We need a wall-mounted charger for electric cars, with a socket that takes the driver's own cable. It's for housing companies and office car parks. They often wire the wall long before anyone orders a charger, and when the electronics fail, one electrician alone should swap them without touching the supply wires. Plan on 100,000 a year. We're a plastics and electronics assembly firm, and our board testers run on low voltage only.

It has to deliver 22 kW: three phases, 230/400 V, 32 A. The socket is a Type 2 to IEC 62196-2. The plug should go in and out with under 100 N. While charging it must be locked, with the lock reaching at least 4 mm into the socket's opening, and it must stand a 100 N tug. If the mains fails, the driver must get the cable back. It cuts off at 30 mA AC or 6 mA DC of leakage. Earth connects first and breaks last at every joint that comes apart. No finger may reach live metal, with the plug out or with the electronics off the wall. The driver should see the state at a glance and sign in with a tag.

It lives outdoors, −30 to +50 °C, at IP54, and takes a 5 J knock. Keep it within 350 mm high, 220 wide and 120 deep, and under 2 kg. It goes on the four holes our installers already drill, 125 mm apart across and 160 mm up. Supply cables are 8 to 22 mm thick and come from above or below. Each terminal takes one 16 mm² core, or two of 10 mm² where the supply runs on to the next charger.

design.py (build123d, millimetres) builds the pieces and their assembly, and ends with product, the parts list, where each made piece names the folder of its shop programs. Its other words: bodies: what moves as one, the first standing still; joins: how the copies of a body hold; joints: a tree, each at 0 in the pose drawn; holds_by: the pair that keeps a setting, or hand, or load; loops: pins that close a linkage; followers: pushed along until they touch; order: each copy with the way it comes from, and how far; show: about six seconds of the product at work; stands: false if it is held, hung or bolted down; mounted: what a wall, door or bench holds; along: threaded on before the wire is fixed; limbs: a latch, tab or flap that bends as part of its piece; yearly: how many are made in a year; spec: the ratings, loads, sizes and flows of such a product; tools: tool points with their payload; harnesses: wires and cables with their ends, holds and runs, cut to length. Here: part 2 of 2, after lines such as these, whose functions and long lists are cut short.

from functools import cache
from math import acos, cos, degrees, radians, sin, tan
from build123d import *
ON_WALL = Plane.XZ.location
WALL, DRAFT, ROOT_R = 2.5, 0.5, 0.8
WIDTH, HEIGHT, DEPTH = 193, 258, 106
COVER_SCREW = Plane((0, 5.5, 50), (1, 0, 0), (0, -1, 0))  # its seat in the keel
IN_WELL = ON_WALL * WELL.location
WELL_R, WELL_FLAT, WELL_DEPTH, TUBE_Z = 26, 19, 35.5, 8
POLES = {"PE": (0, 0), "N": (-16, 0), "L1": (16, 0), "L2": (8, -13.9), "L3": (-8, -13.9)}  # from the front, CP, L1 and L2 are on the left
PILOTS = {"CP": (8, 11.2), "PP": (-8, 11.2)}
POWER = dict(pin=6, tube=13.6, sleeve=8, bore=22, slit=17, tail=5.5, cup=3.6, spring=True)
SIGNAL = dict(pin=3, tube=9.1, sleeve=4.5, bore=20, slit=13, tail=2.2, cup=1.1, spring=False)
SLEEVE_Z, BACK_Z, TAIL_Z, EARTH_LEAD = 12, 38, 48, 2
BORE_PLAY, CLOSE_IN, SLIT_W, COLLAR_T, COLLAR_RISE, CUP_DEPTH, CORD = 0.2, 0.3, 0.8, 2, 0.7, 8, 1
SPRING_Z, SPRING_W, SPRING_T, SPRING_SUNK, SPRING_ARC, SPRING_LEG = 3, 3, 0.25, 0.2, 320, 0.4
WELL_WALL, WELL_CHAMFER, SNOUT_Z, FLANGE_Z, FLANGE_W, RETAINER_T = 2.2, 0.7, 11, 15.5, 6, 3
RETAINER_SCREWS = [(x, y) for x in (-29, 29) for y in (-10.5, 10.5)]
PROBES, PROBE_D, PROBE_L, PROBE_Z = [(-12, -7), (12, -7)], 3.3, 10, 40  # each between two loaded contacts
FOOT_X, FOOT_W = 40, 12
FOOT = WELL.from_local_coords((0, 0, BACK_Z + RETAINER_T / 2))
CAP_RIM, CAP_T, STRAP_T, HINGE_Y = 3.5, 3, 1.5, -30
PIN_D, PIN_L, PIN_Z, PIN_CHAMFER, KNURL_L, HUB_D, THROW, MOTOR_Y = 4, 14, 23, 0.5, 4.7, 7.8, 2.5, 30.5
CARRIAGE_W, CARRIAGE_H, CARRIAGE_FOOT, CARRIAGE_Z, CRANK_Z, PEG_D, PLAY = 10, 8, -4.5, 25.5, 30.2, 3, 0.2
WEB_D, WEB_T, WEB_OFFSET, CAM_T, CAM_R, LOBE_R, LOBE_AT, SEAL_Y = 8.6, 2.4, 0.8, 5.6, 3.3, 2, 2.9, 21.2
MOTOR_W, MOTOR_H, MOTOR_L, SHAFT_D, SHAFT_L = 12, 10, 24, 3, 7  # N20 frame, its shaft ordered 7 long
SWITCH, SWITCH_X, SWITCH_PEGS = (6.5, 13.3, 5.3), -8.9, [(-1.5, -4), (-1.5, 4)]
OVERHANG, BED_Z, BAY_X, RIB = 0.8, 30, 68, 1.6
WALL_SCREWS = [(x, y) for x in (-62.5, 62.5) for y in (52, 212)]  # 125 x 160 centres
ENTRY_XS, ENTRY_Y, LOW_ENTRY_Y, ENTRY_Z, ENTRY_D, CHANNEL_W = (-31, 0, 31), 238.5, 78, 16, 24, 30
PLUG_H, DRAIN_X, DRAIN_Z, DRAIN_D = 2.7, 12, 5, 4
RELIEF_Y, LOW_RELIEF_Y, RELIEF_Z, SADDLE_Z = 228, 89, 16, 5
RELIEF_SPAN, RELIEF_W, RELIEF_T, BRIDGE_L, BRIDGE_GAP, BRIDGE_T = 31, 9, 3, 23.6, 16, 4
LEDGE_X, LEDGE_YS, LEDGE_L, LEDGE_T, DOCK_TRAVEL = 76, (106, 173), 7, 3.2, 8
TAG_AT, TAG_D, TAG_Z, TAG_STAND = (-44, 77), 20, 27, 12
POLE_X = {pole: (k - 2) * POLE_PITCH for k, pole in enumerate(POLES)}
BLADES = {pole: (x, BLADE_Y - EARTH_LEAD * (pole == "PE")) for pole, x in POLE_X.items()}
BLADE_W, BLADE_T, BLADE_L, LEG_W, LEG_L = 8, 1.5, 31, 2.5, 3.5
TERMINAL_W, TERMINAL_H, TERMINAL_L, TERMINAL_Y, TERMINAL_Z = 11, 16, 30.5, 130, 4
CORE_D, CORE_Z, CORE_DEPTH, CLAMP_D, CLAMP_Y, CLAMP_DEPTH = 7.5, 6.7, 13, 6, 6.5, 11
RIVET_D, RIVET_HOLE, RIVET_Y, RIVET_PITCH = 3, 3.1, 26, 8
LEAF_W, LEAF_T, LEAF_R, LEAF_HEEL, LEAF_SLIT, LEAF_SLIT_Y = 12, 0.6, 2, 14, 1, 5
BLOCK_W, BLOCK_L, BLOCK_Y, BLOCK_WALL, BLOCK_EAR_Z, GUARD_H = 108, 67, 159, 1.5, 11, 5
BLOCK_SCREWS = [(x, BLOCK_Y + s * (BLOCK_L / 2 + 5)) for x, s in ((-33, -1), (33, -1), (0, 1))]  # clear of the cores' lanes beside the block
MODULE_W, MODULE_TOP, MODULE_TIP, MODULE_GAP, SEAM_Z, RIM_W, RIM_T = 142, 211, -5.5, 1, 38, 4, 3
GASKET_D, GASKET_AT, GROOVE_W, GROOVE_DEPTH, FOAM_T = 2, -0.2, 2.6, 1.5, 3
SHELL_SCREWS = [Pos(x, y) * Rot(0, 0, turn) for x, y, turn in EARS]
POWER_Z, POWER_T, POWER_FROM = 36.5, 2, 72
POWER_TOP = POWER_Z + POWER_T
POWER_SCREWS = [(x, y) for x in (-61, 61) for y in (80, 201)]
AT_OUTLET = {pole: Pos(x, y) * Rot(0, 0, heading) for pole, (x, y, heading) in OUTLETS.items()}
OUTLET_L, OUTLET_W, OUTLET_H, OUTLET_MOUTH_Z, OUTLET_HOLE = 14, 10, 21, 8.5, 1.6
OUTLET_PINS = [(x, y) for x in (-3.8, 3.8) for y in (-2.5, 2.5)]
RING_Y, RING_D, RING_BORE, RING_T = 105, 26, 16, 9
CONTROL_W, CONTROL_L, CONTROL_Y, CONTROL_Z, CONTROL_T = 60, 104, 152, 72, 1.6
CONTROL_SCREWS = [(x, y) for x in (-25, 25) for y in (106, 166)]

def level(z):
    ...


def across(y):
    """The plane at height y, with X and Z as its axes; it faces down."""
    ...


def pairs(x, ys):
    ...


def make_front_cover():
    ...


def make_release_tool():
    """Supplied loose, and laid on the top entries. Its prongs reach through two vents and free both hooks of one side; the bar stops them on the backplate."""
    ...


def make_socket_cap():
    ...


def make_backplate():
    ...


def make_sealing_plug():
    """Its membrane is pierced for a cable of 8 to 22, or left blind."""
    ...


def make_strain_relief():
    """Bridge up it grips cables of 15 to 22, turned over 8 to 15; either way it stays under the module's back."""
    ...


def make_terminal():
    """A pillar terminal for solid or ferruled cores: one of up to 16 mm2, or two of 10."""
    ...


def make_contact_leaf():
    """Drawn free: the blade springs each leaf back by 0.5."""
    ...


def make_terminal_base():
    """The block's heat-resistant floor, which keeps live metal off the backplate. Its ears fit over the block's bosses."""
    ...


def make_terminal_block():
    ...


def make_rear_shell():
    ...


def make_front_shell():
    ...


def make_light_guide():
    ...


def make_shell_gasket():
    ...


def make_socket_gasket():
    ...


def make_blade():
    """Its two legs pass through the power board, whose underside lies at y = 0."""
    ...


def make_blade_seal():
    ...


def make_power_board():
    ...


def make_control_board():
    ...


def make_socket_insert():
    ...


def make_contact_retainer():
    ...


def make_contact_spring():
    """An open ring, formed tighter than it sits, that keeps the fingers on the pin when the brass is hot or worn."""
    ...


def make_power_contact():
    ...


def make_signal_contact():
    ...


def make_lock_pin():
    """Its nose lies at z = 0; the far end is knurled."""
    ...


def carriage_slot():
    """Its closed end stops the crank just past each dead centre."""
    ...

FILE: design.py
def make_lock_carriage():
    """Its slot lies at y = 0."""
    with BuildPart() as carriage:
        with BuildSketch(across(CARRIAGE_FOOT)), Locations((0, CARRIAGE_Z)):
            Rectangle(CARRIAGE_W, CRANK_Z - PLAY - CARRIAGE_Z, align=(Align.CENTER, Align.MIN))
        extrude(amount=-CARRIAGE_H, taper=DRAFT)
        with BuildSketch(across(CARRIAGE_FOOT)), Locations((0, PIN_Z)):
            Circle(HUB_D / 2)
        extrude(amount=-KNURL_L - 1, taper=DRAFT)
        with Locations(across(CARRIAGE_FOOT)), Locations((0, PIN_Z)):
            Hole(PIN_D / 2 - 0.04, KNURL_L)
        add(carriage_slot(), mode=Mode.SUBTRACT)
    return carriage.part


def shaft_section(d):
    with BuildSketch() as section:
        Circle(d / 2)
        split(bisect_by=across(d / 2 - 0.5))
    return section.sketch


def make_lock_crank():
    """The peg drives the carriage; the lobe trips the switch in the bolt's last 0.4. It is keyed on the shaft's flat, and the carriage keeps it on."""
    with BuildPart() as crank:
        with BuildSketch(), Locations((WEB_OFFSET, 0)):
            Circle(WEB_D / 2)
        extrude(amount=WEB_T, taper=DRAFT)
        flank = Vector(1, 0).rotate(Axis.Z, degrees(acos((CAM_R - LOBE_R) / LOBE_AT)))
        side = [(CAM_R * flank.X, CAM_R * flank.Y), (LOBE_AT + LOBE_R * flank.X, LOBE_R * flank.Y)]
        with BuildSketch(level(WEB_T)):
            Circle(CAM_R)
            Polygon(*[(x, -y) for x, y in side], *side[::-1], align=None)
            with Locations((LOBE_AT, 0)):
                Circle(LOBE_R)
        extrude(amount=CAM_T - WEB_T, taper=DRAFT)
        with BuildSketch(), Locations((0, THROW)):
            Circle(PEG_D / 2)
        extrude(amount=-2.8)
        with BuildSketch(level(CAM_T)):
            add(shaft_section(SHAFT_D + 0.1))
        extrude(amount=BACK_Z - SHAFT_L - CRANK_Z - CAM_T, mode=Mode.SUBTRACT)
    return crank.part


# Bought parts
def turned(*steps, bore=0):
    """A round part from (diameter, from z, to z) steps."""
    with BuildPart() as part:
        for d, start, end in steps:
            with BuildSketch(level(start)):
                Circle(d / 2)
            extrude(amount=end - start)
        if bore:
            Hole(bore / 2)
    return part.part


def make_screw(d, length, head_d, head_h):
    with BuildPart() as screw:
        add(turned((d, -length, 0), (head_d, 0, head_h)))
        fillet(screw.edges().sort_by(Axis.Z)[-1], head_h / 2)
        with BuildSketch(level(head_h)):
            Rectangle(d, d / 4)
            Rectangle(d / 4, d)
        extrude(amount=-head_h / 2, mode=Mode.SUBTRACT)
    return screw.part


def make_clamp_screw():
    with BuildPart() as screw:
        add(turned((CLAMP_D, -12, 0)))
        with BuildSketch():
            RegularPolygon(1.5, 6, major_radius=False)
        extrude(amount=-3, mode=Mode.SUBTRACT)
    return screw.part


def make_rivet():
    grip = TERMINAL_W + 2 * LEAF_T
    with BuildPart() as rivet:
        add(turned((5.2, -grip - 1.8, -grip), (RIVET_D, -grip, 0), (5.2, 0, 1.8)))
        ends = rivet.edges().sort_by(Axis.Z)
        fillet([ends[0], ends[-1]], 1.7)
    return rivet.part


def make_o_ring(bore):
    with BuildPart() as ring:
        Torus((bore + CORD) / 2, CORD / 2)
    return ring.part


def make_lock_motor():
    with BuildPart() as motor:
        with BuildSketch():
            RectangleRounded(MOTOR_W, MOTOR_H, 0.5)
        extrude(amount=9)
        with BuildSketch():
            Circle(MOTOR_W / 2 - 0.05)
            Rectangle(MOTOR_W, MOTOR_H, mode=Mode.INTERSECT)
        extrude(amount=MOTOR_L)
        with BuildSketch(level(MOTOR_L)), Locations(pairs(3.5, [0])):
            Rectangle(0.5, 1.5)
        extrude(amount=3)
        Cylinder(2, 0.7, align=(Align.CENTER, Align.CENTER, Align.MAX))
        Hole(SHAFT_D / 2 + 0.02, 8)
    return motor.part


def make_motor_shaft():
    with BuildPart() as shaft:
        add(turned((SHAFT_D, -2, 8)))
        with BuildSketch():
            add(shaft_section(SHAFT_D))
        extrude(amount=-SHAFT_L)
    return shaft.part


def make_lock_switch():
    with BuildPart() as switch:
        with BuildSketch():
            Rectangle(*SWITCH[:2])
            with Locations(SWITCH_PEGS):
                Circle(0.85, mode=Mode.SUBTRACT)
        extrude(amount=SWITCH[2] / 2, both=True)
        with Locations((SWITCH[0] / 2, 0)):
            Box(9, 1.3, 3, mode=Mode.SUBTRACT)
    return switch.part


def make_switch_plunger():
    with BuildPart() as plunger:
        with Locations((SWITCH[0] / 2, 0)):
            Box(4.4, 1.2, 2.9)
    return plunger.part


def make_leakage_sensor():
    with BuildPart() as sensor:
        with BuildSketch(Plane.XZ):
            Rectangle(RING_D, RING_D / 2, align=(Align.CENTER, Align.MIN))
            with Locations((0, RING_D / 2)):
                Circle(RING_D / 2)
                Circle(RING_BORE / 2, mode=Mode.SUBTRACT)
        extrude(amount=RING_T / 2, both=True)
    return sensor.part


def make_board_terminal():
    """An insulated single-pole block; its mouth faces +X, and its screw lies down a well."""
    with BuildPart() as terminal:
        Box(OUTLET_L, OUTLET_W, OUTLET_H, align=(Align.CENTER, Align.CENTER, Align.MIN))
        with Locations((OUTLET_L / 2, 0, OUTLET_MOUTH_Z)):
            Box(3, 7, 7, align=(Align.MAX, Align.CENTER, Align.CENTER), mode=Mode.SUBTRACT)
        with Locations((0, 0, OUTLET_H)):
            Hole(3, 4)
        with Locations(OUTLET_PINS):
            Box(1, 1, LEG_L, align=(Align.CENTER, Align.CENTER, Align.MAX))
    return terminal.part


if __name__ == "__main__":
    screw, socket_screw, relief_screw = make_screw(2.9, 9.5, 5.5, 2.4), make_screw(3.5, 13, 6.6, 2.9), make_screw(3.5, 16, 6.6, 2.9)
    wall_screw, thermistor, strain_relief = make_screw(4.2, 32, 8, 3.5), turned((PROBE_D, 0, PROBE_L)), make_strain_relief()
    plug, terminal, leaf, rivet, clamp_screw = make_sealing_plug(), make_terminal(), make_contact_leaf(), make_rivet(), make_clamp_screw()
    blade, blade_seal, board_terminal = make_blade(), make_blade_seal(), make_board_terminal()
    power_contact, signal_contact, contact_spring = make_power_contact(), make_signal_contact(), make_contact_spring()
    power_ring, signal_ring = make_o_ring(POWER["sleeve"]), make_o_ring(SIGNAL["sleeve"])
    # The clamp screws stand open, as delivered
    terminals = [ON_WALL * Pos(x, TERMINAL_Y, TERMINAL_Z) for x in POLE_X.values()]
    sides = [Pos(s * TERMINAL_W / 2, RIVET_Y, TERMINAL_H / 2) * Rot(0, s * 90, 0) for s in (1, -1)]
    entries = [Pos(x, ENTRY_Y - 1, ENTRY_Z) * Rot(-91, 0, 0) for x in ENTRY_XS] + [Pos(0, LOW_ENTRY_Y, ENTRY_Z) * Rot(90, 0, 0)]
    poles = [IN_WELL * Pos(*at, SLEEVE_Z - EARTH_LEAD * (pole == "PE")) for pole, at in POLES.items()]
    pilots = [IN_WELL * Pos(*at, SLEEVE_Z) for at in PILOTS.values()]
    at_collar = Pos(0, 0, BACK_Z - SLEEVE_Z - COLLAR_T - CORD / 2)
    at_switch = IN_WELL * Pos(SWITCH_X, MOTOR_Y, BACK_Z - SWITCH[2] / 2)
    assembly = Compound(children=[
        ON_WALL * make_backplate(),  # Backplate-1
        *[ON_WALL * Pos(*at, WALL) * wall_screw for at in WALL_SCREWS],  # Wall screw
        *[ON_WALL * place * plug for place in entries],  # Sealing plug
        *[ON_WALL * Pos(0, y, RELIEF_Z) * strain_relief for y in (RELIEF_Y, LOW_RELIEF_Y)],  # Strain relief
        *[ON_WALL * Pos(*at, RELIEF_Z + RELIEF_T) * relief_screw for at in pairs(RELIEF_SPAN / 2, [RELIEF_Y, LOW_RELIEF_Y])],  # Relief screw
        ON_WALL * Pos(*TAG_AT, TAG_Z) * turned((TAG_D, 0, 1)),  # Configuration tag-1
        ON_WALL * make_terminal_base(),  # Terminal base-1
        *[place * terminal for place in terminals],  # Terminal
        *[place * side * leaf for place in terminals for side in sides],  # Contact leaf
        *[place * sides[0] * Pos(0, y, LEAF_T) * rivet for place in terminals for y in (0, -RIVET_PITCH)],  # Rivet
        *[place * Pos(0, CLAMP_Y, TERMINAL_H + 5) * clamp_screw for place in terminals],  # Clamp screw
        ON_WALL * make_terminal_block(),  # Terminal block-1
        *[ON_WALL * Pos(*at, BLOCK_EAR_Z + WALL) * screw for at in BLOCK_SCREWS],  # Block screw
        ON_WALL * make_rear_shell(),  # Rear shell-1
        *[ON_WALL * Pos(*at, BED_Z + WALL) * blade_seal for at in BLADES.values()],  # Blade seal
        ON_WALL * Pos(0, 0, POWER_Z) * make_power_board(),  # Power board-1
        *[ON_WALL * Pos(*at, POWER_Z) * Plane.YZ.location * blade for at in BLADES.values()],  # Blade
        *[ON_WALL * Pos(0, 0, POWER_TOP) * place * board_terminal for place in AT_OUTLET.values()],  # Board terminal
        ON_WALL * Pos(0, RING_Y, POWER_TOP) * make_leakage_sensor(),  # Leakage sensor-1
        *[ON_WALL * Pos(*at, POWER_TOP) * screw for at in POWER_SCREWS],  # Power board screw
        IN_WELL * make_socket_insert(),  # Socket insert-1
        *[place * power_contact for place in poles],  # Power contact
        *[place * signal_contact for place in pilots],  # Signal contact
        *[place * Pos(0, 0, SPRING_Z) * Rot(0, 0, 180 - SPRING_ARC / 2) * contact_spring for place in poles],  # Contact spring
        *[place * at_collar * power_ring for place in poles],  # Power O-ring
        *[place * at_collar * signal_ring for place in pilots],  # Signal O-ring
        IN_WELL * make_contact_retainer(),  # Contact retainer-1
        *[IN_WELL * Pos(*at, BACK_Z + RETAINER_T) * screw for at in RETAINER_SCREWS],  # Retainer screw
        *[IN_WELL * Pos(*at, PROBE_Z) * thermistor for at in PROBES],  # Thermistor
        IN_WELL * Pos(0, SEAL_Y, PIN_Z) * Rot(-90, 0, 0) * turned((8.3, 0, 2), bore=PIN_D - 0.3),  # Pin seal-1
        IN_WELL * Pos(0, WELL_FLAT + PLAY, PIN_Z) * Rot(-90, 0, 0) * make_lock_pin(),  # Lock pin-1
        IN_WELL * Pos(0, MOTOR_Y + THROW) * make_lock_carriage(),  # Lock carriage-1
        IN_WELL * Pos(0, MOTOR_Y, CRANK_Z) * make_lock_crank(),  # Lock crank-1
        IN_WELL * Pos(0, MOTOR_Y, BACK_Z) * make_lock_motor(),  # Lock motor-1
        IN_WELL * Pos(0, MOTOR_Y, BACK_Z) * make_motor_shaft(),  # Motor shaft-1
        at_switch * make_lock_switch(),  # Lock switch-1
        at_switch * make_switch_plunger(),  # Switch plunger-1
        *[ON_WALL * Pos(*at, FOOT.Z + RETAINER_T / 2) * socket_screw for at in pairs(FOOT_X, [FOOT.Y])],  # Socket screw
        IN_WELL * Pos(0, 0, FLANGE_Z - FOAM_T) * make_socket_gasket(),  # Socket gasket-1
        ON_WALL * Pos(0, 0, SEAM_Z - GROOVE_DEPTH + GASKET_D / 2) * make_shell_gasket(),  # Shell gasket-1
        ON_WALL * make_front_shell(),  # Front shell-1
        ON_WALL * make_light_guide(),  # Light guide-1
        ON_WALL * Pos(0, 0, CONTROL_Z) * make_control_board(),  # Control board-1
        *[ON_WALL * Pos(*at, CONTROL_Z) * Rot(180, 0, 0) * screw for at in CONTROL_SCREWS],  # Control board screw
        *[ON_WALL * place * Pos(0, 0, SEAM_Z - RIM_T) * Rot(180, 0, 0) * screw for place in SHELL_SCREWS],  # Shell screw
        ON_WALL * make_front_cover(),  # Front cover-1
        IN_WELL * make_socket_cap(),  # Socket cap-1
        ON_WALL * COVER_SCREW.location * screw,  # Cover screw-1
        ON_WALL * entries[1] * Pos(0, 0, PLUG_H) * make_release_tool(),  # Release tool-1
    ])


def wall(x, y, z):
    return list((ON_WALL * Pos(x, y, z)).position)


def well(x, y, z):
    return list((IN_WELL * Pos(x, y, z)).position)


def well_way(x, y, z):
    return list(Vector(well(x, y, z)) - Vector(well(0, 0, 0)))


def copies(name, count):
    return [f"{name}-{k + 1}" for k in range(count)]


def put(names, way, travel):
    return {"put": [names] if isinstance(names, str) else names, "from": way, "travel": travel}


OUT, IN, UP, DOWN = wall(0, 0, 1), wall(0, 0, -1), wall(0, 1, 0), wall(0, -1, 0)
AHEAD, BEHIND, ABOVE = well_way(0, 0, -1), well_way(0, 0, 1), well_way(0, 1, 0)
BLACK = "#1b1b1d plastic"
MADE = {
    "Front cover": ("PC", "#2c3c62 plastic"), "Socket cap": ("rubber EPDM", "black rubber"), "Backplate": ("PC-ABS V0", BLACK),
    "Sealing plug": ("rubber EPDM", "black rubber"), "Strain relief": ("PA6-GF30", BLACK), "Terminal": ("brass C360", "tin"),
    "Contact leaf": ("beryllium copper", "silver"), "Terminal block": ("PBT-GF30 V0", BLACK), "Rear shell": ("PC V0", BLACK),
    "Front shell": ("PC V0", BLACK), "Light guide": ("PC", "white plastic"), "Shell gasket": ("silicone", "red rubber"),
    "Socket gasket": ("foam", "black rubber"), "Blade": ("copper ETP", "silver"), "Blade seal": ("silicone", "red rubber"),
    "Power board": ("FR4", "green plastic"), "Control board": ("FR4", "green plastic"), "Socket insert": ("PBT-GF30 V0", BLACK),
    "Contact retainer": ("PBT-GF30 V0", BLACK), "Power contact": ("brass C260", "silver"), "Signal contact": ("brass C260", "silver"),
    "Contact spring": ("stainless spring steel 301", "stainless steel"), "Terminal base": ("PBT-GF30 V0", BLACK), "Release tool": ("PA6-GF30", BLACK),
    "Lock carriage": ("acetal (POM)", "white plastic"), "Lock crank": ("PBT-GF30 V0", BLACK), "Lock pin": ("stainless steel 304", "stainless steel"),
}
pieces = {name: {"folder": name.lower().replace(" ", "_"), "material": material, "finish": finish} for name, (material, finish) in MADE.items()}
pieces["Contact leaf"]["flexible"] = pieces["Contact spring"]["flexible"] = True
GEAR_MOTOR = "gear motor 12 V 1 W, 60 rpm, 160 Nmm at stall, 12 x 10 frame, D shaft 7 long, with suppressor"
MICROSWITCH = "sealed long-stroke microswitch 13.3 x 6.5 x 5.3 with leads, 12 V 0.1 A, trips at 0.8 of 2.1"

# Socket leads: colour, free length and way. All but earth pass through the leakage sensor.
LEADS = {
    "PE": ("green-yellow", 57, [(-3, 73, 46.5), (-13, 81, 44), (-28, 92, 47)]),
    "N": ("blue", 71, [(14, 76, 49), (7, 88, 53.5), (0.5, 100, 55), (-4, 109, 53.5), (-12, 113.5, 49)]),
    "L1": ("brown", 58, [(-14, 78, 49.5), (-3, 98, 49), (-2.5, 109, 48.5)]),
    "L2": ("black", 67, [(-7, 66, 39.5), (-1, 85, 43), (2, 100, 47.5), (2.5, 109, 48)]),
    "L3": ("grey", 78, [(8, 66, 39.5), (5, 85, 47), (1.5, 100, 51.5), (4.5, 109, 52), (12, 113.5, 49)]),
}


def crimp(kind, k, at):
    """The wire is crimped into the loose contact; the retainer is threaded over its free end."""
    return {"on": "Socket insert-1", "drawn": f"{kind} contact-{k}", "by": "crimp", "at": at, "out": BEHIND, "after": f"@{kind} sleeve {k}"}


def lead(pole):
    (colour, length, way), k = LEADS[pole], list(POLES).index(pole) + 1
    mouth = Plane(AT_OUTLET[pole] * Pos(OUTLET_L / 2 - 3, 0, POWER_TOP + OUTLET_MOUTH_Z))
    return {"name": f"Lead {pole}", "after": "@socket",
            "ends": {"contact": crimp("Power", k, well(*POLES[pole], TAIL_Z - EARTH_LEAD * (pole == "PE"))),
                     "block": {"on": f"Board terminal-{k}", "by": "ferrule", "at": wall(*mouth.origin), "out": wall(*mouth.x_dir)}},
            "runs": [{"via": ["contact", length, *[wall(*at) for at in way], "block"], "dressed": True}],
            "wires": [[pole, "contact.1", "block.1", f"6 mm2 PTFE {colour}", 32]]}


def probe(k):
    return {"on": f"Thermistor-{k}", "by": "lead", "at": well(*PROBES[k - 1], PROBE_Z + PROBE_L), "out": BEHIND, "row": [1, 0, 0], "pitch": 1}


harnesses = [
    *map(lead, LEADS),
    {"name": "Pilots", "after": "@socket",
     "ends": {"cp": crimp("Signal", 1, well(*PILOTS["CP"], TAIL_Z)), "pp": crimp("Signal", 2, well(*PILOTS["PP"], TAIL_Z)),
              "plug": {"board": "Power board-1", "ref": "J11", "fitted_in_place": True}},
     "holds": {"fork": {"at": wall(18, 80, 60), "along": [1, 0, 0]}},
     "runs": [["cp", 31, wall(0, 80, 60), "fork"], ["pp", 15, "fork"], ["fork", 18, "plug"]],
     "wires": [["CP", "cp.1", "plug.1", "0.34 mm2 PTFE white", 0.012], ["PP", "pp.1", "plug.2", "0.34 mm2 PTFE violet", 0.003]]},
    {"name": "Lock", "after": "@socket",
     "ends": {"motor": {"on": "Lock motor-1", "by": "solder", "at": well(0, MOTOR_Y + 0.75, BACK_Z + MOTOR_L + 2.5), "out": ABOVE, "row": [1, 0, 0], "pitch": 7, "after": "Retainer screw-1"},
              "switch": {"on": "Lock switch-1", "by": "lead", "at": well(SWITCH_X - SWITCH[0] / 2, MOTOR_Y, BACK_Z - SWITCH[2] / 2), "out": [1, 0, 0], "row": ABOVE, "pitch": 5},
              "probe": probe(1), "plug": {"board": "Power board-1", "ref": "J12"}},
     "holds": {"fork": {"at": wall(27, 95, 58), "along": IN}},
     "runs": [["motor", 42, wall(12, 100, 70), "fork"], ["switch", 40, "fork"], ["probe", 70, wall(20, 68, 42), wall(33, 76, 50), wall(32, 88, 65), "fork"], ["fork", 14, "plug"]],
     "wires": [[net, end, f"plug.{k}", f"AWG26 PTFE {colour}", amps] for k, (net, end, colour, amps) in enumerate((
         ("MOTOR_A", "motor.1", "red", 0.1), ("MOTOR_B", "motor.2", "black", 0.1), ("LOCKED", "switch.1", "orange", 0.001),
         ("GND", "switch.2", "black", 0.001), ("HOT_RIGHT", "probe.1", "white", 0.001), ("GND", "probe.2", "white", 0.001)), 1)]},
    {"name": "Probe", "after": "@socket",
     "ends": {"probe": probe(2), "plug": {"board": "Power board-1", "ref": "J14"}},
     "runs": [["probe", 48, wall(-20, 67, 43), wall(-26, 72, 55), "plug"]],
     "wires": [[net, f"probe.{k}", f"plug.{k}", "AWG26 PTFE white", 0.001] for k, net in enumerate(("HOT_LEFT", "GND"), 1)]},
    {"name": "Link", "after": "@socket",
     "ends": {"power": {"board": "Power board-1", "ref": "J13"}, "control": {"board": "Control board-1", "ref": "J1"}},
     "runs": [{"via": ["power", 130, wall(58, 105, 58), wall(57, 140, 55), "control"], "cover": "sleeve"}],
     "wires": [[net, f"power.{k}", f"control.{k}", f"AWG26 PTFE {colour}", amps] for k, (net, colour, amps) in enumerate((
         ("+12V", "red", 0.3), ("GND", "black", 0.3), ("TX", "white", 0.01), ("RX", "yellow", 0.01)), 1)]},
]

product = {
    "name": "Wall-mounted EV charger with Type 2 socket",
    "yearly": 100000,
    "pieces": pieces | {
        **{f"{use} screw": {"bought": "TAPPING 2.9x9.5", "finish": "stainless steel"} for use in ("Block", "Power board", "Retainer", "Control board", "Shell", "Cover")},
        "Socket screw": {"bought": "TAPPING 3.5x13", "finish": "stainless steel"},
        "Relief screw": {"bought": "TAPPING 3.5x16", "finish": "stainless steel"},
        "Wall screw": {"bought": "TAPPING 4.2x32", "finish": "stainless steel"},
        "Clamp screw": {"bought": "ISO4026 M6x12", "finish": "zinc steel"},
        "Rivet": {"bought": "RIVET 3x12.2", "finish": "copper"},
        "Power O-ring": {"bought": "ORING 8x1"},
        "Signal O-ring": {"bought": "ORING 4.5x1"},
        "Pin seal": {"bought": "rod seal 4 x 8 x 2", "material": "rubber NBR", "finish": "black rubber", "grams": 0.2},
        "Lock motor": {"bought": GEAR_MOTOR, "material": "steel", "finish": "zinc steel", "grams": 9},
        "Motor shaft": {"bought": GEAR_MOTOR, "material": "steel", "finish": "steel", "grams": 1},
        "Lock switch": {"bought": MICROSWITCH, "material": "PBT", "finish": "black plastic", "grams": 0.5},
        "Switch plunger": {"bought": MICROSWITCH, "material": "PBT", "finish": "red plastic", "grams": 0.02},
        "Thermistor": {"bought": "NTC thermistor probe 10 kOhm with leads", "material": "epoxy", "finish": "black plastic", "grams": 0.3},
        "Leakage sensor": {"bought": "residual current sensor 12 V, 30 mA AC and 6 mA DC, bore 16", "material": "PBT", "finish": "dark grey plastic", "grams": 18},
        "Board terminal": {"bought": "solder-in screw terminal block, one pole, rising clamp, 6 mm2, 41 A 1000 V", "material": "PA6", "finish": "green plastic", "grams": 5},
        "Configuration tag": {"bought": "self-adhesive NFC coin tag 20 x 1", "material": "PET", "finish": "white plastic", "grams": 0.7},
    },
    "bodies": {"frame": ["Backplate-1"], "crank": ["Lock crank-1", "Motor shaft-1"], "bolt": ["Lock carriage-1", "Lock pin-1"], "plunger": ["Switch plunger-1"]},
    "joins": [
        ["Front cover-1", "Backplate-1", "snap"], ["Socket cap-1", "Front cover-1", "snap"], ["Configuration tag-1", "Backplate-1", "glue"],
        ["Light guide-1", "Front shell-1", "weld"], ["Pin seal-1", "Socket insert-1", "press"],
        ["Lock pin-1", "Lock carriage-1", "press"], *[[name, "Contact retainer-1", "glue"] for name in copies("Thermistor", 2)],
        *[[name, "Backplate-1", "snap"] for name in copies("Sealing plug", 4)],
        *[["Release tool-1", name, "rests"] for name in copies("Sealing plug", 3)],
        *[[*pair, "snap"] for pair in zip(copies("Contact spring", 5), copies("Power contact", 5))],
        *[[name, "Power board-1", "solder"] for name in copies("Blade", 5) + copies("Board terminal", 5) + ["Leakage sensor-1"]],
    ],
    "joints": [
        # The motor has no brake: gear friction keeps the crank on its stops, 2 to 9 degrees past each dead centre
        {"name": "crank", "type": "hinge", "on": "frame", "moves": "crank", "at": well(0, MOTOR_Y, BACK_Z), "axis": BEHIND, "range": [0, 180], "holds_by": ["Lock motor-1", "Motor shaft-1"]},
        {"name": "bolt", "type": "slide", "on": "frame", "moves": "bolt", "at": well(0, MOTOR_Y, PIN_Z), "axis": ABOVE, "range": [-2 * THROW, 0]},
        {"name": "plunger", "type": "slide", "on": "frame", "moves": "plunger", "at": well(SWITCH_X, MOTOR_Y, BACK_Z - SWITCH[2] / 2), "axis": well_way(-1, 0, 0), "range": [0, 2.1]},
    ],
    "loops": [{"between": ["bolt", "crank"], "type": "slot", "at": well(0, MOTOR_Y + THROW, CRANK_Z - 1.5), "axis": BEHIND, "along": [1, 0, 0]}],
    "followers": [{"joint": "plunger", "between": ["Switch plunger-1", "Lock crank-1"], "toward": -1}],
    # The strap bends over its whole length, not about one line, and the lip's grip in the well keeps the cap shut
    "limbs": [{"name": "cap", "of": "Socket cap-1", "box": [[-31, HINGE_Y, -7], [31, 25, 6.2]], "at": well(0, HINGE_Y, -STRAP_T), "axis": [1, 0, 0], "range": [0, 135]}],
    "order": [
        {"put": ["Backplate-1"]}, put("Terminal base-1", OUT, 80),
        *[step for k in range(1, 6) for step in (
            {"group": f"pole {k}", "steps": [
                {"put": [f"Terminal-{k}"]}, put(f"Contact leaf-{2 * k - 1}", [1, 0, 0], 15), put(f"Contact leaf-{2 * k}", [-1, 0, 0], 15),
                put([f"Rivet-{2 * k - 1}", f"Rivet-{2 * k}"], [1, 0, 0], 20), put(f"Clamp screw-{k}", OUT, 15)]},
            put(f"@pole {k}", OUT, 80))],
        put("Terminal block-1", OUT, 80), put(copies("Block screw", 3), OUT, 80), put("Configuration tag-1", OUT, 80),
        put(copies("Sealing plug", 3), UP, 30), put("Sealing plug-4", DOWN, 95),
        # Done on site, with the installer's wall plugs and supply cable, which are left out
        put(copies("Wall screw", 4), OUT, 105), put(copies("Strain relief", 2), OUT, 70), put(copies("Relief screw", 4), OUT, 75),
        {"group": "socket", "steps": [
            {"put": ["Socket insert-1"]}, put("Pin seal-1", ABOVE, 20),
            {"group": "bolt", "steps": [{"put": ["Lock carriage-1"]}, put("Lock pin-1", well_way(0, -1, 0), 10)]}, put("@bolt", ABOVE, 20),
            *[step for kind, count in (("Power", 5), ("Signal", 2)) for k in range(1, count + 1) for step in (
                {"group": f"{kind} sleeve {k}", "steps": [
                    {"put": [f"{kind} contact-{k}"]}, put(f"{kind} O-ring-{k}", AHEAD, 30), *([put(f"Contact spring-{k}", AHEAD, 8)] if kind == "Power" else [])]},
                put(f"@{kind} sleeve {k}", BEHIND, 35))],
            {"group": "drive", "steps": [
                {"put": ["Contact retainer-1"]}, put(["Lock motor-1", "Motor shaft-1"], AHEAD, 35), put("Lock crank-1", AHEAD, 12),
                put(["Lock switch-1", "Switch plunger-1"], AHEAD, 15), put(copies("Thermistor", 2), BEHIND, 30)]},
            put("@drive", BEHIND, 30), put(copies("Retainer screw", 4), BEHIND, 40)]},
        {"group": "power", "steps": [
            {"put": ["Power board-1"]}, put(copies("Blade", 5), IN, 10), put(copies("Board terminal", 5) + ["Leakage sensor-1"], OUT, 30)]},
        {"group": "lid", "steps": [
            {"put": ["Front shell-1"]}, put("Light guide-1", IN, 60), put("Control board-1", IN, 50), put(copies("Control board screw", 4), IN, 50)]},
        {"group": "module", "steps": [
            {"put": ["Rear shell-1"]}, put(copies("Blade seal", 5), OUT, 30), put("@power", OUT, 60), put(copies("Power board screw", 4), OUT, 40),
            put("@socket", OUT, 50), put(copies("Socket screw", 2), OUT, 70),
            put("Shell gasket-1", OUT, 70), put("Socket gasket-1", AHEAD, 25),
            {"put": ["@lid"], "path": [well_way(0, 0, -SNOUT_Z - WALL - PLAY), wall(0, 0, 65)]}, put(copies("Shell screw", 10), IN, 40)]},
        {"put": ["@module"], "path": [wall(0, DOCK_TRAVEL, 0), wall(0, 0, 80)]},
        put("Front cover-1", OUT, 110), put("Socket cap-1", DOWN, 50), put("Cover screw-1", DOWN, 20), put("Release tool-1", UP, 30),
    ],
    "harnesses": harnesses,
    "show": [{"move": {"cap": 135}, "seconds": 1.5}, {"move": {"crank": 180}, "seconds": 1}, {"light": True, "seconds": 1.5},
             {"move": {"crank": 0}, "seconds": 1}, {"move": {"cap": 0}, "seconds": 1}],
    "stands": False,
    "mounted": ["Backplate-1", *copies("Wall screw", 4)],
    "spec": {
        # Design targets: 10 kA needs the installer's breaker; module and socket are sealed, the wiring bay is only shielded and drained
        "volts": 400, "amps": 32, "hz": 50, "ka": 10, "watts": 22000, "watts_lost": 15, "ip": "IP54", "grams": 1500, "size": [WIDTH, None, 256],
        "use": "outdoor", "celsius": [-30, 50],
        "mates": [["Socket insert-1", "type 2 female", well(0, 0, TUBE_Z), AHEAD], ["Backplate-1", "holes 125"], ["Backplate-1", "holes 160"]],
        "swap": {"pull": UP, "grip": "Front shell-1", "live": False, "tools": True},  # the cover comes off first: its screw, then its hooks
        "loads": [{"on": "Socket insert-1", "newtons": 100, "way": way, "at": well(0, 0, TUBE_Z)} for way in (AHEAD, BEHIND)],
        "work": [{"drive": "crank", "by": "motor", "out": "bolt", "travel": 2 * THROW, "newtons": 15, "rated": 80}],
    },
}
